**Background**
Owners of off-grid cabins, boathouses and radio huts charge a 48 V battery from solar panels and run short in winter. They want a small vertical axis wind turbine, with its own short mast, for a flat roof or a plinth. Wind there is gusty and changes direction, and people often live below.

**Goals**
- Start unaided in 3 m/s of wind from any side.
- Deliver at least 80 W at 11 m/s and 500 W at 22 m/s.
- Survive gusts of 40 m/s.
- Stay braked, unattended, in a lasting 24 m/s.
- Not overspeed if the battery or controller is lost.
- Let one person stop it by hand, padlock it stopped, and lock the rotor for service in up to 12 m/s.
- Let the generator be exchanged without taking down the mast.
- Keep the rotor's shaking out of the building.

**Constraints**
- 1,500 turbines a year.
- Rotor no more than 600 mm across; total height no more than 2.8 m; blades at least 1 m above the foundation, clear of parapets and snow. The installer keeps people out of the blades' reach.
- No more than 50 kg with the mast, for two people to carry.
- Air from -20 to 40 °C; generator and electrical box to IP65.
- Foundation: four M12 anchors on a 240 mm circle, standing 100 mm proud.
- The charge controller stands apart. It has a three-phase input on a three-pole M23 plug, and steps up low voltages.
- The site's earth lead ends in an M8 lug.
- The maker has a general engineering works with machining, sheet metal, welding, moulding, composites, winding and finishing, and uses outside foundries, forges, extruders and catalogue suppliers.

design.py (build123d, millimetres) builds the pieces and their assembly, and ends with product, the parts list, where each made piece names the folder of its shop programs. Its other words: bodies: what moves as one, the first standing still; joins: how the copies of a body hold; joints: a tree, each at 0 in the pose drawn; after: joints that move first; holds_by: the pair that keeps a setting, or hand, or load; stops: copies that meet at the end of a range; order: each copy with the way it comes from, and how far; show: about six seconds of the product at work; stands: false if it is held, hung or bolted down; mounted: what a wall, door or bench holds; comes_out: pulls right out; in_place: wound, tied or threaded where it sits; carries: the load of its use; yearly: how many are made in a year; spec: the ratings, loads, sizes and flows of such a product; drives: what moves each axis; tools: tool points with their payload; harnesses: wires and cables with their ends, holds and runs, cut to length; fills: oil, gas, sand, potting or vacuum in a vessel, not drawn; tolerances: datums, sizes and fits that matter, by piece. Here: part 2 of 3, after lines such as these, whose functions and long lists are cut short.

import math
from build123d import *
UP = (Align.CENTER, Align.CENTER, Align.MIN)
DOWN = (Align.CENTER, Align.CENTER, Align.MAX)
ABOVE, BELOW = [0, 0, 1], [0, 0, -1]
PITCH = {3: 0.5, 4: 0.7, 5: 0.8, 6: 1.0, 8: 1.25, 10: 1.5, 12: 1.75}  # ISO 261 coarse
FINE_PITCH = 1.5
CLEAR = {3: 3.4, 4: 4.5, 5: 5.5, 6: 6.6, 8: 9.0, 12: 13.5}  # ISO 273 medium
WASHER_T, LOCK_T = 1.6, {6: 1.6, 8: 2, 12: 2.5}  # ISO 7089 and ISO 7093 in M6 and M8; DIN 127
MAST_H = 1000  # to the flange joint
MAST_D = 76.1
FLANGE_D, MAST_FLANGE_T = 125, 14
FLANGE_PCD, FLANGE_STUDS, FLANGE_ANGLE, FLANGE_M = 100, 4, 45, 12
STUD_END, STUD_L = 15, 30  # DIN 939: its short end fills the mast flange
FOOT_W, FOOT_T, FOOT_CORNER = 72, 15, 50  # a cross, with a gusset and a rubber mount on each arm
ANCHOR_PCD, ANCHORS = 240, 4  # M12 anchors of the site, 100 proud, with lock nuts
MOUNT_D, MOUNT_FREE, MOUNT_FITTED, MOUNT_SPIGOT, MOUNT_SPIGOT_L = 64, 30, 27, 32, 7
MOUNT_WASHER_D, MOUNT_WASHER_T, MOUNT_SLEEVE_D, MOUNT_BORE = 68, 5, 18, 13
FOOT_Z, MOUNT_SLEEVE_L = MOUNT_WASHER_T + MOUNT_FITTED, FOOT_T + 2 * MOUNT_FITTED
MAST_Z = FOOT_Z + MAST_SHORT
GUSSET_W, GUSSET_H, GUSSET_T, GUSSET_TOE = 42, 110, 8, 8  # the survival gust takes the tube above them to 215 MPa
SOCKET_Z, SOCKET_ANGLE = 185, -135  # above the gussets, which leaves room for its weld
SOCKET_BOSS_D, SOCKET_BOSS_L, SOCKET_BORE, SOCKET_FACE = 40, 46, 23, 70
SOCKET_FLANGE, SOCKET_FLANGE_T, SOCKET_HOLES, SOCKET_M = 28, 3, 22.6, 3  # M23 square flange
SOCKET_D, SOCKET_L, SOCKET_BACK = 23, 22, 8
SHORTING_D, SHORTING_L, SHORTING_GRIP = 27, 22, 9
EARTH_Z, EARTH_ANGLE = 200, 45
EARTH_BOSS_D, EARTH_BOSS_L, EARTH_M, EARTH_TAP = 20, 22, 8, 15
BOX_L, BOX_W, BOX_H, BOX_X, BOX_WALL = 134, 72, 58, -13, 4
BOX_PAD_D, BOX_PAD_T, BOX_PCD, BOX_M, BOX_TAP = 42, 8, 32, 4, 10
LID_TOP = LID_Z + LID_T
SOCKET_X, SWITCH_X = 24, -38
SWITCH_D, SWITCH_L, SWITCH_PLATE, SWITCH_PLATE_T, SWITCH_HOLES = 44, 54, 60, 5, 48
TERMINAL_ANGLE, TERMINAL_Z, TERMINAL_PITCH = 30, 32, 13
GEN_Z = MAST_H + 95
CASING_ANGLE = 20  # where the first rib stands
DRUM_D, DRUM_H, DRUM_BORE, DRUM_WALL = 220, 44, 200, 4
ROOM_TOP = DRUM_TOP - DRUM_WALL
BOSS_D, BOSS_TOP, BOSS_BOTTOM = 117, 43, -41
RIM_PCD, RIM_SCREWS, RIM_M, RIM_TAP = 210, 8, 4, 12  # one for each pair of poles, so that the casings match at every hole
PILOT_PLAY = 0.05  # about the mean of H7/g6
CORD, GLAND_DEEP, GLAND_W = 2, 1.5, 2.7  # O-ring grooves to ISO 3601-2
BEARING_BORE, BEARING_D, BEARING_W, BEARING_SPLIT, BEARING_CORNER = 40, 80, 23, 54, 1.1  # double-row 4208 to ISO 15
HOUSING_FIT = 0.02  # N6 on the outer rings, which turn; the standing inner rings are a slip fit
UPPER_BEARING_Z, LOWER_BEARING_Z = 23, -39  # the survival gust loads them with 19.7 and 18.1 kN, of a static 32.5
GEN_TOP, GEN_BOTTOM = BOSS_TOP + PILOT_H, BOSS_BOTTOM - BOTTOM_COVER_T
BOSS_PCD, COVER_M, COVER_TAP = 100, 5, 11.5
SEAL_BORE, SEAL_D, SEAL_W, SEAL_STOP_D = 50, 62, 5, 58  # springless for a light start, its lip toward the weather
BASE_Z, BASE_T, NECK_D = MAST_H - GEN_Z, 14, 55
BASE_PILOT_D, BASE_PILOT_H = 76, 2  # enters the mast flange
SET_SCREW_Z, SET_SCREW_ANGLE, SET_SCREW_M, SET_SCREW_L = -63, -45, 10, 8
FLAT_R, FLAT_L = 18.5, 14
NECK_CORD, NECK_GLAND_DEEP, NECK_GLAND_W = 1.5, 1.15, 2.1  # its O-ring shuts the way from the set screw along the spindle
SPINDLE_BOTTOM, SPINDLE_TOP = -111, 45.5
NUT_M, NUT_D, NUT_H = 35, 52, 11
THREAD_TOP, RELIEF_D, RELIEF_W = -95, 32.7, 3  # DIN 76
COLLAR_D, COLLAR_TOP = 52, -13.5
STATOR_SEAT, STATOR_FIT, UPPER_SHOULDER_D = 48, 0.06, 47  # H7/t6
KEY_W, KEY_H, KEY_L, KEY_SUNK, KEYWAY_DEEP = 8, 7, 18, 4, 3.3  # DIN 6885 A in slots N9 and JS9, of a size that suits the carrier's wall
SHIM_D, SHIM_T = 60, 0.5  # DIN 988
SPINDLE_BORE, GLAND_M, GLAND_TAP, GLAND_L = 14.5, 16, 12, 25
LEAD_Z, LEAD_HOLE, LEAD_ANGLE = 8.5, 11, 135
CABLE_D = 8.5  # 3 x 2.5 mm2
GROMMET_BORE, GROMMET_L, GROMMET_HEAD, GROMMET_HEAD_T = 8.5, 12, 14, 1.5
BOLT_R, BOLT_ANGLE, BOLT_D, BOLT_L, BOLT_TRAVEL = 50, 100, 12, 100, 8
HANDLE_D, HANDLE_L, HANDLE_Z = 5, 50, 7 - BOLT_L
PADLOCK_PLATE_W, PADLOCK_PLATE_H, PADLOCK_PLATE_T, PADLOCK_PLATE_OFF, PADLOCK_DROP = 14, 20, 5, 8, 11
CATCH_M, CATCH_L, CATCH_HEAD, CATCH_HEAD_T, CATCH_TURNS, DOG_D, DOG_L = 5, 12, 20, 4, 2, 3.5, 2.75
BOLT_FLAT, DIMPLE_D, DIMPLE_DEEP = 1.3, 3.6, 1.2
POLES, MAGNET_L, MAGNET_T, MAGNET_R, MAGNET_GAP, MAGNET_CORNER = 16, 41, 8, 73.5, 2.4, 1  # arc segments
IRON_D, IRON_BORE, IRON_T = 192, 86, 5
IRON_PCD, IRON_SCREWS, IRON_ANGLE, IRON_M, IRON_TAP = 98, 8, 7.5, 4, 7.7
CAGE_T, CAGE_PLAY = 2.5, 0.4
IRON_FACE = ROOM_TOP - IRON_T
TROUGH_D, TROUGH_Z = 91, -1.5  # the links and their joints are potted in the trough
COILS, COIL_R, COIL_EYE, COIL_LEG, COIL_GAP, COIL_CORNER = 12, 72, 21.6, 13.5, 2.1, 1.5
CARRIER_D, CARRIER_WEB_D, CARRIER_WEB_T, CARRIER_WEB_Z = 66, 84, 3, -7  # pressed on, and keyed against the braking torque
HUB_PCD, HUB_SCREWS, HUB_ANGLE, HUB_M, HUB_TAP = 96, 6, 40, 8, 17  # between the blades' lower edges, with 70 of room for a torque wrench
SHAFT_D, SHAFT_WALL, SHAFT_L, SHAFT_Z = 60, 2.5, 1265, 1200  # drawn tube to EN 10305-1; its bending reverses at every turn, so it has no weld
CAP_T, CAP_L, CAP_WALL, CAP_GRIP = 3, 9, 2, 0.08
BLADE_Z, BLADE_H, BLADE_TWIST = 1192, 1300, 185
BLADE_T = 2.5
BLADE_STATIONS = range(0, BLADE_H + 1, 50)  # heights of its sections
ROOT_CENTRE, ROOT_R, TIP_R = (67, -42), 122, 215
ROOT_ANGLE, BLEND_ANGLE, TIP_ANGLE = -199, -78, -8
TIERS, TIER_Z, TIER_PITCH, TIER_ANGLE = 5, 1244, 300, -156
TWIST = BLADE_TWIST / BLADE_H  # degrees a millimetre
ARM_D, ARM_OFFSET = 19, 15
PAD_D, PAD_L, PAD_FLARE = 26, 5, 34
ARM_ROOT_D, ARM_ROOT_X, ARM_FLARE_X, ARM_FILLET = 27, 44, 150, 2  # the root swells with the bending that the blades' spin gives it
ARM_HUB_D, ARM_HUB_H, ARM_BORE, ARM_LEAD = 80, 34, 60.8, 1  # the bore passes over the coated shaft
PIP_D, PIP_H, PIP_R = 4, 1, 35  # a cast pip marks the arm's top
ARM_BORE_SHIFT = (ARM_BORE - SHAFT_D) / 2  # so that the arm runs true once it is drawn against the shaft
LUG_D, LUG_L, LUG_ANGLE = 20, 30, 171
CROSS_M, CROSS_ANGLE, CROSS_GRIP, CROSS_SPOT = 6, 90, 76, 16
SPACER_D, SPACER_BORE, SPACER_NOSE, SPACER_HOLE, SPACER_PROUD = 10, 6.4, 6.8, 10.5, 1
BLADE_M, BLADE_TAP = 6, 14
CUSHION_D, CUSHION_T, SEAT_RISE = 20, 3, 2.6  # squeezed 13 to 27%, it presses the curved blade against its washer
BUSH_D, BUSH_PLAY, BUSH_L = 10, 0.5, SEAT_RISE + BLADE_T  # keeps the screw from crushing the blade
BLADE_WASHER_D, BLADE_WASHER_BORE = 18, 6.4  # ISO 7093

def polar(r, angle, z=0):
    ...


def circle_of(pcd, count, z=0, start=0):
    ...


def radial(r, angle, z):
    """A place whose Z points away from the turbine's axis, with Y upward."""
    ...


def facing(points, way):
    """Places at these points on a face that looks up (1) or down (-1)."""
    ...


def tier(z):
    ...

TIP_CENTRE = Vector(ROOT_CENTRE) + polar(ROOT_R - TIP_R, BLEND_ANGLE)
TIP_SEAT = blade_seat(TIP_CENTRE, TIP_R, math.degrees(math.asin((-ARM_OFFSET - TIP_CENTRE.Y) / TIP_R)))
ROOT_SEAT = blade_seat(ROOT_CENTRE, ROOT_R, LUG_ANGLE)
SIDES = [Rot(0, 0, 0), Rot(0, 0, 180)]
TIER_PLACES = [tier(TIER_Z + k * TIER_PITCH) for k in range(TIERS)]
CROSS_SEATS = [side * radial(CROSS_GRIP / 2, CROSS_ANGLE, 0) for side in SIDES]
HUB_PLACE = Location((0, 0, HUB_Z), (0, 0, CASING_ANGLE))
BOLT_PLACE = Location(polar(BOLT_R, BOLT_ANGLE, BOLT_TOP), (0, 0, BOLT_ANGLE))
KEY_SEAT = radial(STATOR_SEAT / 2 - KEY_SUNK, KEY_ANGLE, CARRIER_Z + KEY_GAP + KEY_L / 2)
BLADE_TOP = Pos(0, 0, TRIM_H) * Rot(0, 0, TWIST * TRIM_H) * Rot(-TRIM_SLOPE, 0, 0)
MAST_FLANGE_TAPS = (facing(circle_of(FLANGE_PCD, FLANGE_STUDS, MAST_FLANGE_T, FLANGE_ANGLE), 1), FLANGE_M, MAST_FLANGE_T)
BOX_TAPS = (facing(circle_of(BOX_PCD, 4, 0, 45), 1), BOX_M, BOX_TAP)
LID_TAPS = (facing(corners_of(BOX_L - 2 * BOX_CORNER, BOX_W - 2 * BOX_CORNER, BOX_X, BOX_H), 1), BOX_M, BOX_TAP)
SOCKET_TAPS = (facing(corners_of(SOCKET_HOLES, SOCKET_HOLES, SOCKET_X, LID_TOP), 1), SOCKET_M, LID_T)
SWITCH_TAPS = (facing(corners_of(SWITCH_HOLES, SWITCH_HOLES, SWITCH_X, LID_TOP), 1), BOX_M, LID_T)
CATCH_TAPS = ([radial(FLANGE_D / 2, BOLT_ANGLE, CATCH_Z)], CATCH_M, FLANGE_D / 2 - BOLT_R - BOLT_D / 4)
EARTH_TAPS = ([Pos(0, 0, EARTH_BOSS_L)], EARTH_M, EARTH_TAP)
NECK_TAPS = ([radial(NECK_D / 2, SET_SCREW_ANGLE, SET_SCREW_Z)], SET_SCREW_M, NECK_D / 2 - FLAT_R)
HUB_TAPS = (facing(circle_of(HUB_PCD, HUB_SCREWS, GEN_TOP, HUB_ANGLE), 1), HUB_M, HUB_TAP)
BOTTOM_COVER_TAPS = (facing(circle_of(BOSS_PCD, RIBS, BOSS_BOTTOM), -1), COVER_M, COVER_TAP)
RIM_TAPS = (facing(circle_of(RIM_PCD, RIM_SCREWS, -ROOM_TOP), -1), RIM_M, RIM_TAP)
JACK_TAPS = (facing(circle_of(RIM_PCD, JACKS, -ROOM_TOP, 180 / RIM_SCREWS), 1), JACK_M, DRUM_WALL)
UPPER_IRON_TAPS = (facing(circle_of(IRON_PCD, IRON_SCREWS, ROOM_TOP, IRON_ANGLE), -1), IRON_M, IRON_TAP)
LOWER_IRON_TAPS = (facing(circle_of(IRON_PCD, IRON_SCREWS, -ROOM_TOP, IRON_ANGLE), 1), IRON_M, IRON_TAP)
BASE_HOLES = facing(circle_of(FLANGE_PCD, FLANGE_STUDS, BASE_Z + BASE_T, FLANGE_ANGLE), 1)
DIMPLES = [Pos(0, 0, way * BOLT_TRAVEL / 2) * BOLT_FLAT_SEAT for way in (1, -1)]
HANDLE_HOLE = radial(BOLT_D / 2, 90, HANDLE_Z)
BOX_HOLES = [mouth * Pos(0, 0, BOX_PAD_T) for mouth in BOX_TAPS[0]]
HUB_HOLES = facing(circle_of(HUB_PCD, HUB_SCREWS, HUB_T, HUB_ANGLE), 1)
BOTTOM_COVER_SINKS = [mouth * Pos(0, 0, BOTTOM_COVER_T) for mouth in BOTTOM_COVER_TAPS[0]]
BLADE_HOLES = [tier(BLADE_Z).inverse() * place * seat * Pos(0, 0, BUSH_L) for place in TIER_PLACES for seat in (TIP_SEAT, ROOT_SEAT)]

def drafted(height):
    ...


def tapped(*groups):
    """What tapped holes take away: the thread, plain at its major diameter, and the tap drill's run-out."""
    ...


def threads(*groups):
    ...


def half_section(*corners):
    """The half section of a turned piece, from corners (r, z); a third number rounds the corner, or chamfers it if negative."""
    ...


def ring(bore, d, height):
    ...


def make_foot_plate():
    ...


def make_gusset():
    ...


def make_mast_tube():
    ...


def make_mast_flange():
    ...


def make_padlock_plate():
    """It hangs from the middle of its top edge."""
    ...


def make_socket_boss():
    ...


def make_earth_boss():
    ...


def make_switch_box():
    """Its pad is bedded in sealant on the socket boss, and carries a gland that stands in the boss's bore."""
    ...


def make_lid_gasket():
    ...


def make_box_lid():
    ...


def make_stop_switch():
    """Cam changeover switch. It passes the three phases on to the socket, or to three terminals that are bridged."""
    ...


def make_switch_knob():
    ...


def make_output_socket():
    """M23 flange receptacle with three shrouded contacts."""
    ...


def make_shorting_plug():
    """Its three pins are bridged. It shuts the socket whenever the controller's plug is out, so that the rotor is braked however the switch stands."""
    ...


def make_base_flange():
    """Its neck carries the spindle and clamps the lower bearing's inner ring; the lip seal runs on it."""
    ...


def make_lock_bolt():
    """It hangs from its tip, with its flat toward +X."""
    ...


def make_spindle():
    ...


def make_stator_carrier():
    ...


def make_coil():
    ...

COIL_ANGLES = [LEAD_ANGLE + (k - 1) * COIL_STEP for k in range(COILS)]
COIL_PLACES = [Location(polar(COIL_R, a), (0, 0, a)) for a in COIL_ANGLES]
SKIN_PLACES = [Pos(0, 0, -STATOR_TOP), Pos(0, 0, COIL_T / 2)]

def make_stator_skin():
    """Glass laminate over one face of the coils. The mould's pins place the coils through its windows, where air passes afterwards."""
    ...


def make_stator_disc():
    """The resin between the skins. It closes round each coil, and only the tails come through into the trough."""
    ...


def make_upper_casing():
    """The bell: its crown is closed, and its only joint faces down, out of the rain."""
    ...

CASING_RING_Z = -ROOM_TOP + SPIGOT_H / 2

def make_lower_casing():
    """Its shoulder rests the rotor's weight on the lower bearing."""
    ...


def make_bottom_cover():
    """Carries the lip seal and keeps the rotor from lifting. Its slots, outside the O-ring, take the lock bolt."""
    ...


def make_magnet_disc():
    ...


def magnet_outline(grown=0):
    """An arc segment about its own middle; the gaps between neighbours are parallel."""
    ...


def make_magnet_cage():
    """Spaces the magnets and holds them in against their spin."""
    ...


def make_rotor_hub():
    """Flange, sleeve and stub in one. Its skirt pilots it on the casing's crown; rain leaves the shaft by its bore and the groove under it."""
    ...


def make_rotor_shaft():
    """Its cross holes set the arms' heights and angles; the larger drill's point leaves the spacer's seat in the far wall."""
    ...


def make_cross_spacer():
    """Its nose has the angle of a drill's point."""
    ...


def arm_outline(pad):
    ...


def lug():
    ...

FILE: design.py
def arm_casting():
    """The hub, and for each blade a long arm to its tip and a lug at its root."""
    outline, root_lug, top = arm_outline(TIP_SEAT.position.X - PAD_L), lug(), ARM_HUB_H / 2
    edge = ARM_HUB_D / 2 - drafted(top)
    with BuildPart() as arm:
        revolve(Rot(45, 0, 0) * outline, Axis.X)
    with BuildPart() as part:
        with BuildSketch(Plane.XZ.rotated((0, 0, CROSS_ANGLE))) as hub:
            with BuildLine():
                Polyline((edge, -top), (0, -top), (0, top), (edge, top))
                ThreePointArc((edge, top), (ARM_HUB_D / 2, 0), (edge, -top))
            make_face()
            fillet(hub.vertices().group_by(Axis.X)[-1], 1)
        revolve(axis=Axis.Z)
        add([side * Pos(0, -ARM_OFFSET) * arm.part for side in SIDES])
        fillet(part.edges(Select.NEW), ARM_FILLET)
        add([side * Pos(ROOT_SEAT.position.X, ROOT_SEAT.position.Y) * radial(-LUG_L, LUG_ANGLE, 0) * root_lug for side in SIDES])
        fillet(part.edges(Select.NEW), ARM_FILLET)
        with Locations(polar(PIP_R, CROSS_ANGLE + 180, top)):
            Cone(PIP_D / 2, (PIP_D - PIP_H) / 2, PIP_H, align=UP)
    return part.part


ARM_TAPS = ([side * seat for side in SIDES for seat in (TIP_SEAT, ROOT_SEAT)], BLADE_M, BLADE_TAP)
ARM_MOUTHS = [mouth for way in (1, -1) for mouth in facing([polar(ARM_BORE_SHIFT, CROSS_ANGLE, way * ARM_HUB_H / 2)], way)]


def make_cross_arm():
    casting = arm_casting()
    with BuildPart() as part:
        add(casting)
        with Locations(*ARM_TAPS[0]):  # the pads, faced square to the blade
            Cylinder(PAD_D / 2 + PAD_L, PAD_D, align=UP, mode=Mode.SUBTRACT)
        with Locations(*ARM_MOUTHS):
            CounterSinkHole(ARM_BORE / 2, ARM_BORE / 2 + ARM_LEAD, counter_sink_angle=90)
        with Locations(*CROSS_SEATS):
            Cylinder(CROSS_SPOT / 2, PAD_L, align=UP, mode=Mode.SUBTRACT)
        for seat, d in zip(CROSS_SEATS, (SPACER_HOLE, CLEAR[CROSS_M])):
            with Locations(seat):
                Hole(d / 2, CROSS_GRIP / 2)
        add(tapped(ARM_TAPS), mode=Mode.SUBTRACT)
    return part.part


def scoop_line():
    """The middle of the scoop's wall, from root to tip."""
    with BuildLine() as line:
        CenterArc(ROOT_CENTRE, ROOT_R + BLADE_T / 2, ROOT_ANGLE, BLEND_ANGLE - ROOT_ANGLE)
        CenterArc(TIP_CENTRE, TIP_R + BLADE_T / 2, BLEND_ANGLE, TIP_ANGLE - BLEND_ANGLE)
    return line.wire()


def blade_moulding():
    """A shell of five plies of woven glass in epoxy, with rounded edges. Its section and twist are even, so it screws out of its mould."""
    line = scoop_line()
    with BuildSketch() as section:
        SlotArc(line, BLADE_T)
    with BuildPart() as part:
        loft([Pos(0, 0, z) * Rot(0, 0, TWIST * z) * section.face() for z in BLADE_STATIONS])
        split(bisect_by=Plane(BLADE_TOP), keep=Keep.BOTTOM)
    return part.part


def make_blade():
    moulding = blade_moulding()
    with BuildPart() as part:
        add(moulding)
        with Locations(*BLADE_HOLES):
            Hole(BUSH_D / 2, BUSH_L)
    return part.part


def make_blade_bush():
    with BuildPart() as part:
        add(ring(CLEAR[BLADE_M], BUSH_D - BUSH_PLAY, BUSH_L))
    return part.part


# ---------------------------------------------------------------- Standard parts

def screw(d, length, head, key, key_depth):
    """A round-headed screw from its head's corners (r, z), with a hexagon socket."""
    top = head[-1][1]
    with BuildPart() as part:
        revolve(half_section((0, -length), (d / 2, -length, -0.1 * d), *head, (0, top)), Axis.Z)
        with BuildSketch(Plane.XY.offset(top)):
            RegularPolygon(key / 2, 6, major_radius=False)
        extrude(amount=-key_depth, mode=Mode.SUBTRACT)
    return part.part


def make_cap_screw(d, length):
    across, key = {3: (5.5, 2.5), 4: (7, 3), 6: (10, 5)}[d]  # ISO 4762
    return screw(d, length, [(d / 2, 0), (across / 2, 0), (across / 2, d, -0.08 * d)], key, 0.55 * d)


def make_countersunk_screw(d, length):
    return screw(d, length, [(d / 2, -0.62 * d), (1.12 * d, 0)], {5: 3, 8: 5}[d], 0.44 * d)  # ISO 10642


def make_set_screw():
    return screw(SET_SCREW_M, SET_SCREW_L, [(SET_SCREW_M / 2, 0)], 5, 4)  # ISO 4026


def make_lock_screw():
    with BuildPart() as part:  # DIN 653 with a dog point; its knurl is not drawn
        revolve(half_section((0, -CATCH_L), (DOG_D / 2, -CATCH_L, -0.2), (DOG_D / 2, DOG_L - CATCH_L), (CATCH_M / 2, DOG_L - CATCH_L, -0.4), (CATCH_M / 2, 0),
                             (CATCH_HEAD / 2, 0, -0.5), (CATCH_HEAD / 2, CATCH_HEAD_T, -0.5), (0, CATCH_HEAD_T)), Axis.Z)
    return part.part


def make_lock_handle():
    with BuildPart() as part:  # ISO 2338
        Cylinder(HANDLE_D / 2, HANDLE_L, align=UP)
        chamfer(part.edges().filter_by(GeomType.CIRCLE), 0.5)
    return part.part


def make_mount_rubber():
    """Drawn free, and so sunk into its washer by its squeeze."""
    with BuildPart() as part:
        revolve(half_section((MOUNT_SLEEVE_D / 2, -MOUNT_SPIGOT_L), (MOUNT_SPIGOT / 2, -MOUNT_SPIGOT_L, -1), (MOUNT_SPIGOT / 2, 0), (MOUNT_D / 2, 0, 2),
                             (MOUNT_D / 2, MOUNT_FREE, 2), (MOUNT_SLEEVE_D / 2, MOUNT_FREE)), Axis.Z)
    return part.part


def make_mount_washer():
    return ring(MOUNT_BORE, MOUNT_WASHER_D, MOUNT_WASHER_T)


def make_mount_sleeve():
    return ring(MOUNT_BORE, MOUNT_SLEEVE_D, MOUNT_SLEEVE_L)


def make_button_screw(d, length):
    across, key = {4: (7.6, 2.5)}[d]  # ISO 7380
    high = 0.55 * d
    with BuildPart() as part:
        with BuildSketch(Plane.XZ):
            with BuildLine():
                Polyline((0.2 * across, high), (0, high), (0, -length), (0.4 * d, -length), (d / 2, 0.1 * d - length), (d / 2, 0),
                         (across / 2, 0), (across / 2, 0.15 * high))
                RadiusArc((across / 2, 0.15 * high), (0.2 * across, high), -0.55 * across)
            make_face()
        revolve(axis=Axis.Z)
        with BuildSketch(Plane.XY.offset(high)):
            RegularPolygon(key / 2, 6, major_radius=False)
        extrude(amount=-0.6 * high, mode=Mode.SUBTRACT)
    return part.part


def hexagon(flats, high):
    with BuildPart() as part:
        with BuildSketch():
            RegularPolygon(flats / 2, 6, major_radius=False)
        extrude(amount=high)
        revolve(half_section((0, 0), (0.6 * flats, 0, -0.11 * flats), (0.6 * flats, high, -0.11 * flats), (0, high)), Axis.Z, mode=Mode.INTERSECT)
    return part.part


def make_hex_bolt(d, length):
    head = hexagon(*{8: (13, 5.3)}[d])  # ISO 4017
    with BuildPart() as part:
        Cylinder(d / 2, length, align=DOWN)
        chamfer(part.edges().sort_by(Axis.Z)[0], 0.6)
        add(head)
    return part.part


def make_flange_stud():
    with BuildPart() as part:  # DIN 939
        revolve(half_section((0, -STUD_END), (FLANGE_M / 2, -STUD_END, -1), (FLANGE_M / 2, STUD_L, -1), (0, STUD_L)), Axis.Z)
    return part.part


def make_flange_nut():
    body = hexagon(18, 10.8)  # ISO 4032 M12
    with BuildPart() as part:
        add(body)
        Hole(FLANGE_M / 2)
    return part.part


def make_cross_nut():
    body = hexagon(10, 5.2)  # ISO 7040 M6
    with BuildPart() as part:
        add(body)
        with Locations((0, 0, 5.2)):
            Cone(4.7, 4, 1.8, align=UP)
        Hole(CROSS_M / 2)
    return part.part


def make_washer(d):
    return ring(*{6: (6.4, 12), 8: (8.4, 16)}[d], WASHER_T)  # ISO 7089


def make_lock_washer(d):
    return ring(*{6: (6.1, 11.8), 8: (8.1, 14.8), 12: (12.2, 21.1)}[d], LOCK_T[d])  # DIN 127, pressed flat


def make_blade_washer():
    return ring(BLADE_WASHER_BORE, BLADE_WASHER_D, WASHER_T)


def make_blade_cushion():
    return ring(BUSH_D, CUSHION_D, CUSHION_T)


def make_bearing_inner_ring():
    with BuildPart() as part:
        revolve(half_section((BEARING_BORE / 2, 0, BEARING_CORNER), (BEARING_SPLIT / 2, 0), (BEARING_SPLIT / 2, BEARING_W),
                             (BEARING_BORE / 2, BEARING_W, BEARING_CORNER)), Axis.Z)
    return part.part


def make_bearing_outer_ring():
    """With its balls and shields, which lie 0.3 under the faces."""
    inner, land = BEARING_SPLIT / 2 + 0.05, BEARING_D / 2 - 6
    with BuildPart() as part:
        revolve(half_section((inner, 0.3), (land, 0.3), (land, 0), (BEARING_D / 2, 0, BEARING_CORNER), (BEARING_D / 2, BEARING_W, BEARING_CORNER),
                             (land, BEARING_W), (land, BEARING_W - 0.3), (inner, BEARING_W - 0.3)), Axis.Z)
    return part.part


def make_o_ring(bore, cord=CORD):
    with BuildPart() as part:
        Torus((bore + cord) / 2, cord / 2)
    return part.part


def make_shaft_seal():
    lip, out = SEAL_BORE / 2, SEAL_D / 2
    with BuildPart() as part:
        revolve(half_section((lip + 1, 0), (out, 0), (out, SEAL_W), (out - 1.5, SEAL_W), (out - 1.5, 1.5), (lip + 2.5, 1.5),
                             (lip + 2.5, SEAL_W - 1), (lip + 1, SEAL_W - 1), (lip, SEAL_W - 2), (lip, SEAL_W - 2.5)), Axis.Z)
    return part.part


def make_spindle_nut():
    with BuildPart() as part:
        revolve(half_section((NUT_M / 2, 0), (NUT_D / 2, 0, -0.5), (NUT_D / 2, NUT_H, -3), (NUT_M / 2, NUT_H)), Axis.Z)
        with PolarLocations(NUT_D / 2, 4):
            Box(4, 5, NUT_H, align=UP, mode=Mode.SUBTRACT)
    return part.part


def make_stator_shim():
    return ring(STATOR_SEAT + 0.1, SHIM_D, SHIM_T)


def make_stator_key():
    with BuildPart() as part:  # DIN 6885 A
        with BuildSketch():
            SlotOverall(KEY_L, KEY_W, rotation=90)
        extrude(amount=KEY_H)
    return part.part


def make_magnet():
    """Magnetised through its thickness, north toward +Z."""
    outline = magnet_outline()
    with BuildPart() as part:
        extrude(outline, amount=MAGNET_T / 2, both=True)
    return part.part


def make_grommet():
    with BuildPart() as part:
        revolve(half_section((GROMMET_BORE / 2, -GROMMET_L), (LEAD_HOLE / 2, -GROMMET_L), (LEAD_HOLE / 2, 0), (GROMMET_HEAD / 2, 0),
                             (GROMMET_HEAD / 2, GROMMET_HEAD_T, 0.5), (GROMMET_BORE / 2, GROMMET_HEAD_T, 1)), Axis.Z)
    return part.part


def make_cable_gland():
    collar = hexagon(19, 5)
    with BuildPart() as part:
        revolve(half_section((0, -8), (GLAND_M / 2, -8), (GLAND_M / 2, 5.5), (10.6, 5.5), (10.6, GLAND_L, 5), (0, GLAND_L)), Axis.Z)
        add(collar)
        Hole(CABLE_D / 2)
    return part.part


def make_shaft_cap():
    plug = (SHAFT_D + CAP_GRIP) / 2 - SHAFT_WALL
    with BuildPart() as part:
        revolve(half_section((0, 0), (plug - CAP_WALL, 0), (plug - CAP_WALL, -CAP_L), (plug, -CAP_L, -1), (plug, 0), (SHAFT_D / 2, 0),
                             (SHAFT_D / 2, CAP_T, 2), (0, CAP_T)), Axis.Z)
    return part.part


# ---------------------------------------------------------------- Places

FLIP = Rot(180, 0, 0)
FIXED = Pos(0, 0, GEN_Z)
CASING = FIXED * Rot(0, 0, CASING_ANGLE)
DISCS = CASING * Rot(0, 0, IRON_ANGLE)
MAGNET_ROTORS = [DISCS * Pos(0, 0, -ROOM_TOP), DISCS * Pos(0, 0, ROOM_TOP) * FLIP]
# Poles alternate round each disc, and north faces south across the stator.
MAGNET_PLACES = [DISCS * Rot(0, 0, (k + 0.5) * 360 / POLES) * Pos(MAGNET_R, 0, way * (IRON_FACE - MAGNET_T / 2)) * Rot(180 * (k % 2), 0, 0)
                 for way in (-1, 1) for k in range(POLES)]
BEARING_PLACES = [FIXED * Pos(0, 0, z) for z in (LOWER_BEARING_Z, UPPER_BEARING_Z)]
GUSSET_PLACES = [Rot(0, 0, 360 * k / ANCHORS) * Pos(MAST_D / 2, GUSSET_T / 2, FOOT_Z + FOOT_T) * Rot(90, 0, 0) for k in range(ANCHORS)]
ANCHOR_PLACES = facing(circle_of(ANCHOR_PCD, ANCHORS), 1)
MOUNT_SEATS = facing(circle_of(ANCHOR_PCD, ANCHORS, FOOT_Z), -1) + facing(circle_of(ANCHOR_PCD, ANCHORS, FOOT_Z + FOOT_T), 1)
BOX_PLACE, BOX_OUT = radial(SOCKET_FACE, SOCKET_ANGLE, SOCKET_Z), polar(1, SOCKET_ANGLE)
SOCKET_PLACE, SWITCH_PLACE = (BOX_PLACE * Pos(x, 0, LID_TOP) for x in (SOCKET_X, SWITCH_X))
CATCH_PLACE = FIXED * BOLT_PLACE * DIMPLES[0] * Pos(0, 0, CATCH_L - DIMPLE_DEEP)
PADLOCK_PLATE_PLACE = Pos(polar(BOLT_R, BOLT_ANGLE, MAST_H - MAST_FLANGE_T)) * radial(PADLOCK_PLATE_OFF, BOLT_ANGLE + 90, 0)
EARTH_PLACE = radial(MAST_D / 2, EARTH_ANGLE, EARTH_Z)
FLANGE_SEATS = [FIXED * mouth for mouth in BASE_HOLES]
COVER_SEATS = [CASING * mouth for mouth in BOTTOM_COVER_SINKS]
HUB_SEATS = [HUB_PLACE * mouth for mouth in HUB_HOLES]
BOLT_SEATS = [place * CROSS_SEATS[0] * Pos(0, 0, SPACER_PROUD) for place in TIER_PLACES]
NUT_SEATS = [place * CROSS_SEATS[1] for place in TIER_PLACES]
BLADE_SEATS = [place * side * seat for side in SIDES for place in TIER_PLACES for seat in (TIP_SEAT, ROOT_SEAT)]


def copies(piece, places, lift=0):
    return [place * Pos(0, 0, lift) * piece for place in places]


if __name__ == "__main__":
    assembly = Compound(children=[
        Pos(0, 0, FOOT_Z) * make_foot_plate(),  # Foot plate-1
        *copies(make_mount_rubber(), MOUNT_SEATS),  # Mount rubber
        *copies(make_mount_washer(), MOUNT_SEATS, MOUNT_FITTED),  # Mount washer
        *copies(make_mount_sleeve(), ANCHOR_PLACES, MOUNT_WASHER_T),  # Mount sleeve
        Pos(0, 0, MAST_Z) * make_mast_tube(),  # Mast tube-1
        *copies(make_gusset(), GUSSET_PLACES),  # Gusset
        Pos(0, 0, MAST_H - MAST_FLANGE_T) * make_mast_flange(),  # Mast flange-1
        PADLOCK_PLATE_PLACE * make_padlock_plate(),  # Padlock plate-1
        BOX_PLACE * make_socket_boss(),  # Socket boss-1
        BOX_PLACE * make_switch_box(),  # Switch box-1
        *copies(make_cap_screw(BOX_M, 16), [BOX_PLACE * mouth for mouth in BOX_HOLES]),  # Box screw
        BOX_PLACE * Pos(0, 0, BOX_H) * make_lid_gasket(),  # Lid gasket-1
        BOX_PLACE * make_box_lid(),  # Box lid-1
        *copies(make_button_screw(BOX_M, 14), [BOX_PLACE * mouth for mouth in LID_TAPS[0]], LID_TOP - BOX_H),  # Lid screw
        SWITCH_PLACE * make_stop_switch(),  # Stop switch-1
        SWITCH_PLACE * Pos(0, 0, SWITCH_PLATE_T + 0.2) * make_switch_knob(),  # Switch knob-1
        *copies(make_button_screw(BOX_M, 10), [BOX_PLACE * mouth for mouth in SWITCH_TAPS[0]], SWITCH_PLATE_T),  # Switch screw
        SOCKET_PLACE * make_output_socket(),  # Output socket-1
        *copies(make_cap_screw(SOCKET_M, 8), [BOX_PLACE * mouth for mouth in SOCKET_TAPS[0]], SOCKET_FLANGE_T),  # Socket screw
        SOCKET_PLACE * Pos(0, 0, SOCKET_L) * make_shorting_plug(),  # Shorting plug-1
        EARTH_PLACE * make_earth_boss(),  # Earth boss-1
        *copies(make_washer(EARTH_M), [EARTH_PLACE], EARTH_BOSS_L),  # Earth washer
        *copies(make_lock_washer(EARTH_M), [EARTH_PLACE], EARTH_BOSS_L + WASHER_T),  # Earth lock washer
        *copies(make_hex_bolt(EARTH_M, 16), [EARTH_PLACE], EARTH_BOSS_L + WASHER_T + LOCK_T[EARTH_M]),  # Earth bolt
        *copies(make_lock_washer(FLANGE_M), FLANGE_SEATS, -LOCK_T[FLANGE_M]),  # Flange washer
        *copies(make_flange_stud(), FLANGE_SEATS, -BASE_T),  # Flange stud
        *copies(make_flange_nut(), FLANGE_SEATS),  # Flange nut
        FIXED * make_base_flange(),  # Base flange-1
        FIXED * radial(FLAT_R + SET_SCREW_L, SET_SCREW_ANGLE, SET_SCREW_Z) * make_set_screw(),  # Set screw-1
        FIXED * BOLT_PLACE * make_lock_bolt(),  # Lock bolt-1
        FIXED * BOLT_PLACE * HANDLE_HOLE * Pos(0, 0, -(HANDLE_L + BOLT_D) / 2) * make_lock_handle(),  # Lock handle-1
        CATCH_PLACE * make_lock_screw(),  # Lock screw-1
        FIXED * make_spindle(),  # Spindle-1
        FIXED * Pos(0, 0, LOWER_BEARING_Z - NECK_GLAND_W / 2) * make_o_ring(BEARING_BORE, NECK_CORD),  # Neck O-ring-1
        Pos(0, 0, MAST_H - BASE_PILOT_H) * FLIP * make_spindle_nut(),  # Spindle nut-1
        *copies(make_cable_gland(), [FIXED * Pos(0, 0, SPINDLE_BOTTOM) * FLIP, BOX_PLACE * FLIP]),  # Cable gland
        FIXED * radial(UPPER_SHOULDER_D / 2, LEAD_ANGLE, LEAD_Z) * make_grommet(),  # Grommet-1
        FIXED * Pos(0, 0, COLLAR_TOP) * make_stator_shim(),  # Stator shim-1
        FIXED * KEY_SEAT * make_stator_key(),  # Stator key-1
        FIXED * make_stator_carrier(),  # Stator carrier-1
        FIXED * make_stator_disc(),  # Stator disc-1
        *copies(make_coil(), [FIXED * place for place in COIL_PLACES]),  # Coil
        *copies(make_stator_skin(), [FIXED * place for place in SKIN_PLACES]),  # Stator skin
        *copies(make_bearing_inner_ring(), BEARING_PLACES),  # Bearing inner ring
        *copies(make_bearing_outer_ring(), BEARING_PLACES),  # Bearing outer ring
        CASING * make_lower_casing(),  # Lower casing-1
        CASING * make_upper_casing(),  # Upper casing-1
        CASING * Pos(0, 0, CASING_RING_Z) * make_o_ring(DRUM_BORE - 2 * GLAND_DEEP),  # Casing O-ring-1
        *copies(make_button_screw(RIM_M, 14), [CASING * mouth for mouth in RIM_TAPS[0]], DRUM_WALL),  # Casing screw
        *copies(make_magnet_disc(), MAGNET_ROTORS),  # Magnet disc
        *copies(make_magnet_cage(), MAGNET_ROTORS, IRON_T),  # Magnet cage
        *copies(make_magnet(), MAGNET_PLACES),  # Magnet

        *copies(make_button_screw(IRON_M, 14), [CASING * mouth for mouth in LOWER_IRON_TAPS[0] + UPPER_IRON_TAPS[0]], IRON_T + CAGE_T),  # Disc screw
        CASING * make_bottom_cover(),  # Bottom cover-1
        CASING * Pos(0, 0, BOSS_BOTTOM + GLAND_DEEP / 2) * make_o_ring(BEARING_D),  # Cover O-ring-1
        *copies(make_countersunk_screw(COVER_M, 16), COVER_SEATS),  # Cover screw
        CASING * Pos(0, 0, GEN_BOTTOM + SEAL_W) * FLIP * make_shaft_seal(),  # Shaft seal-1
        HUB_PLACE * make_rotor_hub(),  # Rotor hub-1
        *copies(make_countersunk_screw(HUB_M, 25), HUB_SEATS),  # Hub screw
        Pos(0, 0, SHAFT_Z) * make_rotor_shaft(),  # Rotor shaft-1
        Pos(0, 0, SHAFT_Z + SHAFT_L) * make_shaft_cap(),  # Shaft cap-1
        *copies(make_cross_arm(), TIER_PLACES),  # Cross arm
        *copies(make_cross_spacer(), [seat * FLIP for seat in BOLT_SEATS]),  # Cross spacer
        *copies(make_washer(CROSS_M), BOLT_SEATS + NUT_SEATS),  # Cross washer
        *copies(make_cap_screw(CROSS_M, 90), BOLT_SEATS, WASHER_T),  # Cross bolt
        *copies(make_cross_nut(), NUT_SEATS, WASHER_T),  # Cross nut
        *copies(make_blade(), [tier(BLADE_Z) * side for side in SIDES]),  # Blade
        *copies(make_blade_cushion(), BLADE_SEATS),  # Blade cushion
        *copies(make_blade_bush(), BLADE_SEATS),  # Blade bush
        *copies(make_blade_washer(), BLADE_SEATS, BUSH_L),  # Blade washer
        *copies(make_lock_washer(BLADE_M), BLADE_SEATS, BUSH_L + WASHER_T),  # Blade lock washer
        *copies(make_cap_screw(BLADE_M, 20), BLADE_SEATS, BUSH_L + WASHER_T + LOCK_T[BLADE_M]),  # Blade screw
    ])


# ---------------------------------------------------------------- Wiring

PHASES, COLOURS, PHASE_AMPS = "UVW", ("brown", "black", "grey"), 8.3  # at 600 W and 500 rpm
BRAKE_AMPS = 16  # the shorted stator bears this without end, at 175 C in air of 20 C; every wire and contact is sized for it
LINK_WIRE, LINK_L, STAR_L = "AWG14 PTFE white", 64, 31
LOW_LAYER, HIGH_LAYER = -0.2, 2.3  # heights of the wires in the trough
LEAD_LENGTHS = (33, 22, 31)
# The ways along which the links are dressed: radius, angle from the coil, height
LINK_WAY = [(37, 8, HIGH_LAYER), (30.5, 21, HIGH_LAYER), (30, 38, LOW_LAYER), (33.5, 60, LOW_LAYER), (38.5, 78, LOW_LAYER)]
STAR_WAYS = [(36, -11, HIGH_LAYER), (36, 16, HIGH_LAYER)]


def by_coil(k, r, angle, z):
    return polar(r, COIL_ANGLES[k] + angle, GEN_Z + z)


def coil_end(k, side, z, lean, rise=0):
    """The welded tail at the trough's wall: side -1 is the coil's start, 1 its finish."""
    return {"on": f"Coil-{k + 1}", "by": "weld", "at": by_coil(k, TROUGH_D / 2, 2.5 * side, z), "out": polar(1, COIL_ANGLES[k] + 180 - lean, rise)}


def series_link(k):
    """From a coil's finish round the spindle to the start of the next coil of its phase."""
    net = f"{PHASES[k % 3]}{k // 3 + 1}"
    way = [by_coil(k, *point) for point in LINK_WAY]
    return {"name": f"Link {net}", "after": "@stator", "ends": {"a": coil_end(k, 1, HIGH_LAYER, 10), "b": coil_end(k + 3, -1, LOW_LAYER, -20)},
            "runs": [{"via": ["a", LINK_L, *way, "b"], "dressed": True}], "wires": [[net, "a.1", "b.1", LINK_WIRE, BRAKE_AMPS]]}


STAR_POINT = {  # joins the finishes of the last three coils
    "name": "Star point", "after": "@stator",
    "ends": {phase: coil_end(COILS - 3 + k, 1, HIGH_LAYER, 20 * (1 - k)) for k, phase in enumerate(PHASES)},
    "runs": [{"via": [phase, STAR_L, by_coil(COILS - 2, *point), "V"], "dressed": True} for phase, point in zip("UW", STAR_WAYS)],
    "wires": [["star", f"{phase}.1", "V.1", LINK_WIRE, BRAKE_AMPS] for phase in "UW"],
}

# Supply: the stator, three phases in star, 44 V between lines at 67 Hz and up to 8.3 A for 600 W. It then loses 70 W and warms by about 37 K.
# It gives about 90 W at 11 m/s; the 600 W need about 22 m/s.
# Load: the charge controller of a 48 V battery, which stands apart; it rectifies, steps up in light wind, and from 500 rpm brakes by shorting the phases.
# The stop switch makes the same short by hand. It starts at 100 A, which dies away in 0.3 s, and then holds the rotor to a creep: 8 rpm at 10 m/s.
# So braked, the stator bears a lasting 28 m/s with its gusts, and from cold 30 m/s for 8 minutes or 32 m/s for 5.
# For service, and before any stronger storm, the switch is turned to stop and the lock bolt pushed up; the stator then carries no current.
# The current leaves through the spindle, a gland, a plug pair in the mast, a second gland, the switch and the socket. The mast is earthed at its own bolt.
# Once the battery is connected, and with the switch at stop, which leaves the socket dead, the controller's plug takes the shorting plug's place.
CORES = [[phase, str(k), str(k), colour, BRAKE_AMPS] for k, (phase, colour) in enumerate(zip(PHASES, COLOURS), 1)]
PLUG_PAIR = {"by": "Deutsch 4", "amps": 25, "mm2": 4, "at": [0, 0, MAST_H - 130]}  # series DTP with size 12 contacts, its fourth way plugged
OUTPUT_CABLE = {
    "name": "Output", "after": "Cable gland-1",
    "ends": {**{phase: coil_end(k, -1, HIGH_LAYER, 10 * (1 - k), 0.3) for k, phase in enumerate(PHASES)},
             "jacket": {"by": "strip", "at": [0, 0, GEN_Z - 40], "along": ABOVE},
             "plug": {**PLUG_PAIR, "out": ABOVE, "mates": "Mast cable.plug", "fitted_in_place": True}},
    "holds": {"gland": {"by": "Cable gland-1", "at": [0, 0, GEN_Z + SPINDLE_BOTTOM - 15], "along": BELOW},
              "fan": {"at": polar(UPPER_SHOULDER_D / 2, LEAD_ANGLE, GEN_Z + LEAD_Z), "along": polar(1, LEAD_ANGLE)}},
    "runs": [*({"via": [phase, length, "fan"], "dressed": True} for phase, length in zip(PHASES, LEAD_LENGTHS)),
             ["fan", 72, polar(9, LEAD_ANGLE, GEN_Z + LEAD_Z), polar(-2, LEAD_ANGLE, GEN_Z - 4), "jacket"],
             ["jacket", 87, "gland", 74, "plug"]],
    "wires": [[phase, f"{phase}.1", f"jacket.{pin}", f"2.5 mm2 PTFE {colour}", amps] for phase, pin, _, colour, amps in CORES],
    "cables": [{"kind": "3x2.5 silicone cable", "d": CABLE_D, "from": "jacket", "to": "plug", "cores": CORES}],  # PTFE cores in a silicone jacket
}


def in_box(*point):
    return (BOX_PLACE * Pos(*point)).position


def switch_end(side):
    """A row of three terminals: side -1 is the turbine's, 1 the socket's."""
    out = polar(1, side * TERMINAL_ANGLE)
    return {"on": "Stop switch-1", "by": "ferrule", "at": in_box(Vector(SWITCH_X, 0, TERMINAL_Z) + out * SWITCH_D / 2),
            "out": in_box(out) - BOX_PLACE.position, "row": BOX_OUT, "pitch": TERMINAL_PITCH}


def cores_between(first, second, mark=""):
    return [[phase + mark, f"{first}.{pin}", f"{second}.{pin}", f"2.5 mm2 PTFE {colour}", amps] for phase, pin, _, colour, amps in CORES]


LID_LOOP = [(8, -2, 25), (28, -5, 22), (38, -15, 29), (22, -22, 32), (2, -21, 32)]  # lets the lid be held off while it is wired
MAST_CABLE = {  # it lies against the wall in a helix, whose slack lets the generator rise by 300 while the plug is unlatched
    "name": "Mast cable", "after": "@generator",  # plugged in and fed down the mast while the generator is lowered
    "ends": {"plug": {**PLUG_PAIR, "out": BELOW, "mates": "Output.plug"},
             "jacket": {"by": "strip", "at": in_box(0, 0, BOX_PAD_T + 3), "along": BOX_OUT},
             "switch": {**switch_end(-1), "fitted_in_place": True}},
    "holds": {"gland": {"by": "Cable gland-2", "at": in_box(0, 0, -15), "along": BOX_OUT, "after": "@box"}},
    "runs": [["plug", 1045, *(polar(26, SOCKET_ANGLE + 180 + 90 * k, SOCKET_Z + 48 + 33.5 * k) for k in reversed(range(17))), "gland", 26, "jacket"],
             ["jacket", 110, *(in_box(*point) for point in LID_LOOP), "switch"]],
    "wires": cores_between("jacket", "switch"),
    "cables": [{"kind": "3x2.5 silicone cable", "d": CABLE_D, "from": "plug", "to": "jacket", "cores": CORES}],
}
SOCKET_LEADS = {
    "name": "Socket leads", "after": "Socket screw-1",
    "ends": {"switch": switch_end(1),
             "socket": {"on": "Output socket-1", "by": "solder", "at": in_box(SOCKET_X, 0, LID_TOP - SOCKET_BACK), "out": -BOX_OUT, "row": ABOVE, "pitch": 4}},
    "runs": [["switch", 65, in_box(4, 19, 32), in_box(21, 6, 38), "socket"]],
    "wires": cores_between("switch", "socket", " out"),
}


# ---------------------------------------------------------------- Product

WHITE, BLACK, GREEN = "#f1ede2 paint", "black paint", "#25a83a plastic"
# C4 leaves the balls their clearance when frost shrinks the casings
BEARING = {"bought": "double-row deep groove ball bearing 4208-2Z/C4, 40 x 80 x 23", "material": "bearing steel 100Cr6", "finish": "steel"}
SWITCH = {"bought": "rotary cam changeover switch 1-2, 3 poles, 40 A 400 V, flush mounting, IP65, padlockable, with links on side 2", "material": "PA6-GF30 V0"}
MOUNT = {"bought": "two-piece anti-vibration mount 64 x 30 for M12, high-damping EPDM of 70 Shore A, 12 kN peak, with sleeve and two washers"}
BLADE_FIXINGS = ("Blade bush", "Blade washer", "Blade lock washer", "Blade screw")
HOUSING_LIMITS, STATOR_SEAT_LIMITS = (79.965, 79.986), (48.054, 48.070)  # to ISO 286: 80 N6, opened by 0.002 for the lathe, and 48 t6
GUST_NEWTONS = 1600  # at 45 m/s
RATED_RPM, RATED_TORQUE, BRAKE_TORQUE = 500, 13.3, 130  # N m; it brakes with its phases shorted, from that speed and with a warm winding
RATED_HZ = round(RATED_RPM * POLES / 120)


def made(name, material, finish, *taps):
    return {name: {"folder": name.lower().replace(" ", "_"), "material": material, "finish": finish, **({"threads": threads(*taps)} if taps else {})}}


def stainless(standard):
    return {"bought": standard, "material": "stainless steel 304", "finish": "stainless steel"}


def held_to(d, z, size):
    """A round face of that drawn diameter, with its ISO 286 class or its least and greatest diameter."""
    return {"at": [d / 2, 0, z], "size": size if isinstance(size, str) else [round(limit - d, 3) for limit in size]}


def named(piece, last, first=1):
    return [f"{piece}-{k}" for k in range(first, last + 1)]


def put(what, way, travel):
    return {"put": [what] if isinstance(what, str) else what, "from": way, "travel": travel}


def put_each(piece, seats, travel, first=1):
    return [put(f"{piece}-{k}", Plane(seat).z_dir, travel) for k, seat in enumerate(seats, first)]


def magnet_rotor_steps(k, way):
    return [put(f"Magnet disc-{k}", way, 50), put(f"Magnet cage-{k}", way, 50),
            put(named("Disc screw", IRON_SCREWS * k, IRON_SCREWS * (k - 1) + 1), way, 60), put(named("Magnet", POLES * k, POLES * (k - 1) + 1), way, 50)]


def blade_steps(k):
    """The blade is wound down over the arms along its own twist."""
    first = 2 * TIERS * (k - 1)
    seats = BLADE_SEATS[first:first + 2 * TIERS]
    return [*put_each("Blade cushion", seats, 10, first + 1),  # the blade is sprung a little to pass them
            {**put(f"Blade-{k}", ABOVE, BLADE_H + 20), "lead": 360 / TWIST, "at": [0, 0, BLADE_Z]},
            *(step for piece in BLADE_FIXINGS for step in put_each(piece, seats, 20, first + 1))]


def from_the_side(piece, seats, lift):
    """In under what stands above, then down."""
    return [{"put": [f"{piece}-{k}"], "path": [[0, 0, lift], [2 * seat.position.X, 2 * seat.position.Y, 0]]} for k, seat in enumerate(seats, 1)]


product = {
    "name": "Helical vertical-axis wind turbine, 48 V 600 W",
    "yearly": 1500,
    "pieces": {
        **made("Foot plate", "structural steel S355", WHITE),
        **made("Mast tube", "structural steel S355", WHITE),
        **made("Gusset", "structural steel S355", WHITE),
        **made("Mast flange", "structural steel S355", WHITE, MAST_FLANGE_TAPS),
        **made("Padlock plate", "structural steel S355", WHITE),
        **made("Socket boss", "mild steel S235", WHITE, BOX_TAPS),
        "Switch box": {"folder": "switch_box", "material": "aluminium A356", "finish": WHITE, "threads": [
            *threads(LID_TAPS), {"male": False, "d": GLAND_M, "pitch": FINE_PITCH, "from": [0, 0, 0], "to": [0, 0, BOX_PAD_T]}]},
        **made("Box lid", "aluminium 5052-H32", WHITE, SOCKET_TAPS, SWITCH_TAPS),
        **made("Lid gasket", "foam", "black rubber"),  # soft closed-cell EPDM sponge
        **made("Earth boss", "stainless steel 304", "stainless steel", EARTH_TAPS),
        **made("Base flange", "ductile iron", WHITE, NECK_TAPS, CATCH_TAPS),
        **made("Lock bolt", "stainless steel 17-4PH", "stainless steel"),  # the survival gust bends it to 290 MPa
        # The spindle's bar is bought quenched and tempered, and all A356 is heat treated to T6 outside the shop
        "Spindle": {"folder": "spindle", "material": "alloy steel 42CrMo4", "finish": "zinc steel", "threads": [
            {"male": True, "d": NUT_M, "pitch": FINE_PITCH, "from": [0, 0, SPINDLE_BOTTOM], "to": [0, 0, THREAD_TOP]},
            {"male": False, "d": GLAND_M, "pitch": FINE_PITCH, "from": [0, 0, SPINDLE_BOTTOM], "to": [0, 0, SPINDLE_BOTTOM + GLAND_TAP]}]},
        **made("Stator carrier", "structural steel S355", "zinc steel"),
        # The stator's resin is a filled, hot-cured class H epoxy and its skins are of the class H laminate EP GC 308
        **made("Stator disc", "cast epoxy", "#8a5a2b plastic"),
        **made("Stator skin", "G10 laminate", "#b9a75a plastic"),
        **made("Coil", "copper winding", "copper"),
        **made("Lower casing", "aluminium A356", WHITE, BOTTOM_COVER_TAPS, JACK_TAPS, LOWER_IRON_TAPS),
        **made("Upper casing", "aluminium A356", WHITE, HUB_TAPS, RIM_TAPS, UPPER_IRON_TAPS),
        **made("Magnet disc", "mild steel S235", "zinc steel"),
        **made("Magnet cage", "aluminium 5052-H32", "aluminium"),
        **made("Bottom cover", "aluminium 6061-T6", WHITE),
        **made("Rotor hub", "ductile iron", BLACK),
        **made("Rotor shaft", "structural steel S355", BLACK),
        **made("Cross arm", "aluminium A356", WHITE, ARM_TAPS),
        **made("Cross spacer", "stainless steel 304", "stainless steel"),
        **made("Blade", "G10 laminate", GREEN),  # woven E-glass in epoxy, 18 GPa and 300 MPa; the survival gust asks about 195
        **made("Blade bush", "brass C360", "nickel"),
        "Output socket": {"bought": "M23 flange receptacle, 3 poles, 28 A 250 V, IP67, with gasket", "material": "brass C360", "finish": "nickel",
                          "grams": 45, "threads": [{"male": True, "d": SOCKET_D, "pitch": 1, "from": [0, 0, SOCKET_L], "to": [0, 0, SOCKET_L / 2]}]},
        "Shorting plug": {"bought": "M23 bridging plug, 3 poles, 28 A, IP67", "material": "brass C360", "finish": "nickel",  # its coupling nut is drawn in one with it
                          "grams": 40, "threads": [{"male": False, "d": SOCKET_D, "pitch": 1, "from": [0, 0, -SHORTING_GRIP], "to": [0, 0, 0]}]},
        "Socket screw": stainless("ISO4762 M3x8"),
        "Stop switch": {**SWITCH, "finish": "yellow plastic", "grams": 170},
        "Switch knob": {**SWITCH, "finish": "red plastic", "grams": 20},
        "Switch screw": stainless("ISO7380 M4x10"),
        "Lid screw": stainless("ISO7380 M4x14"),
        "Box screw": stainless("ISO4762 M4x16"),
        "Lock handle": stainless("ISO2338 5x50"),
        "Lock screw": {**stainless("knurled thumb screw DIN 653 M5x12 with dog point and locking patch"), "grams": 11,
                       "threads": [{"male": True, "d": CATCH_M, "pitch": PITCH[CATCH_M], "from": [0, 0, 0], "to": [0, 0, DOG_L - CATCH_L]}]},
        "Mount rubber": {**MOUNT, "material": "rubber EPDM", "finish": "black rubber", "grams": 105},
        "Mount washer": {**MOUNT, "material": "structural steel S355", "finish": "zinc steel", "grams": 137},
        "Mount sleeve": {**MOUNT, "material": "structural steel S355", "finish": "zinc steel", "grams": 66},
        "Earth washer": stainless("ISO7089 M8"),
        "Earth lock washer": {**stainless("spring lock washer DIN 127 B8"), "grams": 2},
        "Earth bolt": stainless("ISO4017 M8x16"),
        "Flange washer": {**stainless("spring lock washer DIN 127 B12"), "grams": 4},
        "Flange stud": {"bought": "stud DIN 939 M12x30, 8.8, galvanised", "material": "bolt steel 23MnB4", "finish": "zinc steel", "grams": 34,
                        "threads": [{"male": True, "d": FLANGE_M, "pitch": PITCH[FLANGE_M], "from": [0, 0, STUD_L], "to": [0, 0, -STUD_END]}]},
        "Flange nut": {"bought": "ISO4032 M12", "finish": "zinc steel"},
        "Set screw": {"bought": "ISO4026 M10x8", "finish": "blackened steel"},
        "Spindle nut": {"bought": "self-locking slotted shaft nut M35x1.5", "material": "steel C45", "finish": "zinc steel", "grams": 80,
                        "threads": [{"male": False, "d": NUT_M, "pitch": FINE_PITCH, "from": [0, 0, 0], "to": [0, 0, NUT_H]}]},
        "Cable gland": {"bought": "GLAND M16"},
        "Grommet": {"bought": "rubber sleeve grommet 8.5 x 11 x 12", "material": "rubber EPDM", "finish": "black rubber", "grams": 1},
        "Stator shim": {"bought": "shim ring DIN 988 48x60x0.5", "material": "spring steel", "finish": "steel", "grams": 4},
        "Stator key": {"bought": "parallel key DIN 6885 A 8x7x18", "material": "steel C45", "finish": "steel", "grams": 7},
        "Bearing inner ring": {**BEARING, "grams": 150},
        "Bearing outer ring": {**BEARING, "grams": 350},
        "Casing O-ring": {"bought": "ORING 197x2"},
        "Cover O-ring": {"bought": "ORING 80x2"},
        "Neck O-ring": {"bought": "ORING 40x1.5"},
        "Shaft seal": {"bought": "rotary shaft lip seal 50x62x5 NBR, springless", "material": "rubber NBR", "finish": "black rubber", "grams": 10},
        "Casing screw": stainless("ISO7380 M4x14"),
        "Disc screw": stainless("ISO7380 M4x14"),
        "Cover screw": stainless("ISO10642 M5x16"),
        "Hub screw": stainless("ISO10642 M8x25"),
        "Magnet": {"bought": "NdFeB arc magnet R94 x r53 x 8, N48SH, epoxy coated", "material": "magnet NdFeB", "finish": "dark grey paint", "grams": 65},
        "Shaft cap": {"bought": "ribbed tube plug for 60 x 2.5 tube", "material": "LDPE", "finish": "black plastic", "grams": 10},
        "Cross washer": stainless("ISO7089 M6"),
        "Cross bolt": stainless("ISO4762 M6x90"),
        "Cross nut": stainless("ISO7040 M6"),
        "Blade cushion": {"bought": "self-adhesive rubber washer 10 x 20 x 3, 60 Shore A", "material": "rubber EPDM", "finish": "white rubber", "grams": 1},
        "Blade washer": {**stainless("large washer ISO 7093 6.4 x 18 x 1.6"), "grams": 3},
        "Blade lock washer": {**stainless("spring lock washer DIN 127 B6"), "grams": 1},
        "Blade screw": stainless("ISO4762 M6x20"),
    },
    "tolerances": {
        "Spindle": {"features": [held_to(STATOR_SEAT + STATOR_FIT, CARRIER_WEB_Z, STATOR_SEAT_LIMITS)]},
        "Stator carrier": {"features": [held_to(STATOR_SEAT, CARRIER_WEB_Z, "H7")]},
        "Lower casing": {"features": [held_to(BEARING_D - HOUSING_FIT, LOWER_BEARING_Z + BEARING_W / 2, HOUSING_LIMITS),
                                      *(held_to(DRUM_BORE - PILOT_PLAY, CASING_RING_Z + way * CORD, "js6") for way in (-1, 1))]},
        "Upper casing": {"features": [held_to(BEARING_D - HOUSING_FIT, UPPER_BEARING_Z + BEARING_W / 2, HOUSING_LIMITS),
                                      held_to(DRUM_BORE, CASING_RING_Z, "JS7")]},
    },
    "bodies": {
        "mast": ["Foot plate-1"],
        "rotor": ["Upper casing-1", "Lower casing-1", "Casing O-ring-1", "Bottom cover-1", "Cover O-ring-1", "Shaft seal-1",
                  "Rotor hub-1", "Rotor shaft-1", "Shaft cap-1",
                  *named("Bearing outer ring", 2), *named("Magnet disc", 2), *named("Magnet cage", 2), *named("Magnet", 2 * POLES),
                  *named("Disc screw", 2 * IRON_SCREWS), *named("Casing screw", RIM_SCREWS), *named("Cover screw", len(COVER_SEATS)),
                  *named("Hub screw", HUB_SCREWS), *named("Cross arm", TIERS), *named("Cross washer", 2 * TIERS), *named("Cross bolt", TIERS),
                  *named("Cross spacer", TIERS), *named("Cross nut", TIERS), *named("Blade", 2), *named("Blade cushion", len(BLADE_SEATS)),
                  *(copy for piece in BLADE_FIXINGS for copy in named(piece, len(BLADE_SEATS)))],
        "knob": ["Switch knob-1"],
        "bolt": ["Lock bolt-1", "Lock handle-1"],
        "thumb screw": ["Lock screw-1"],
    },
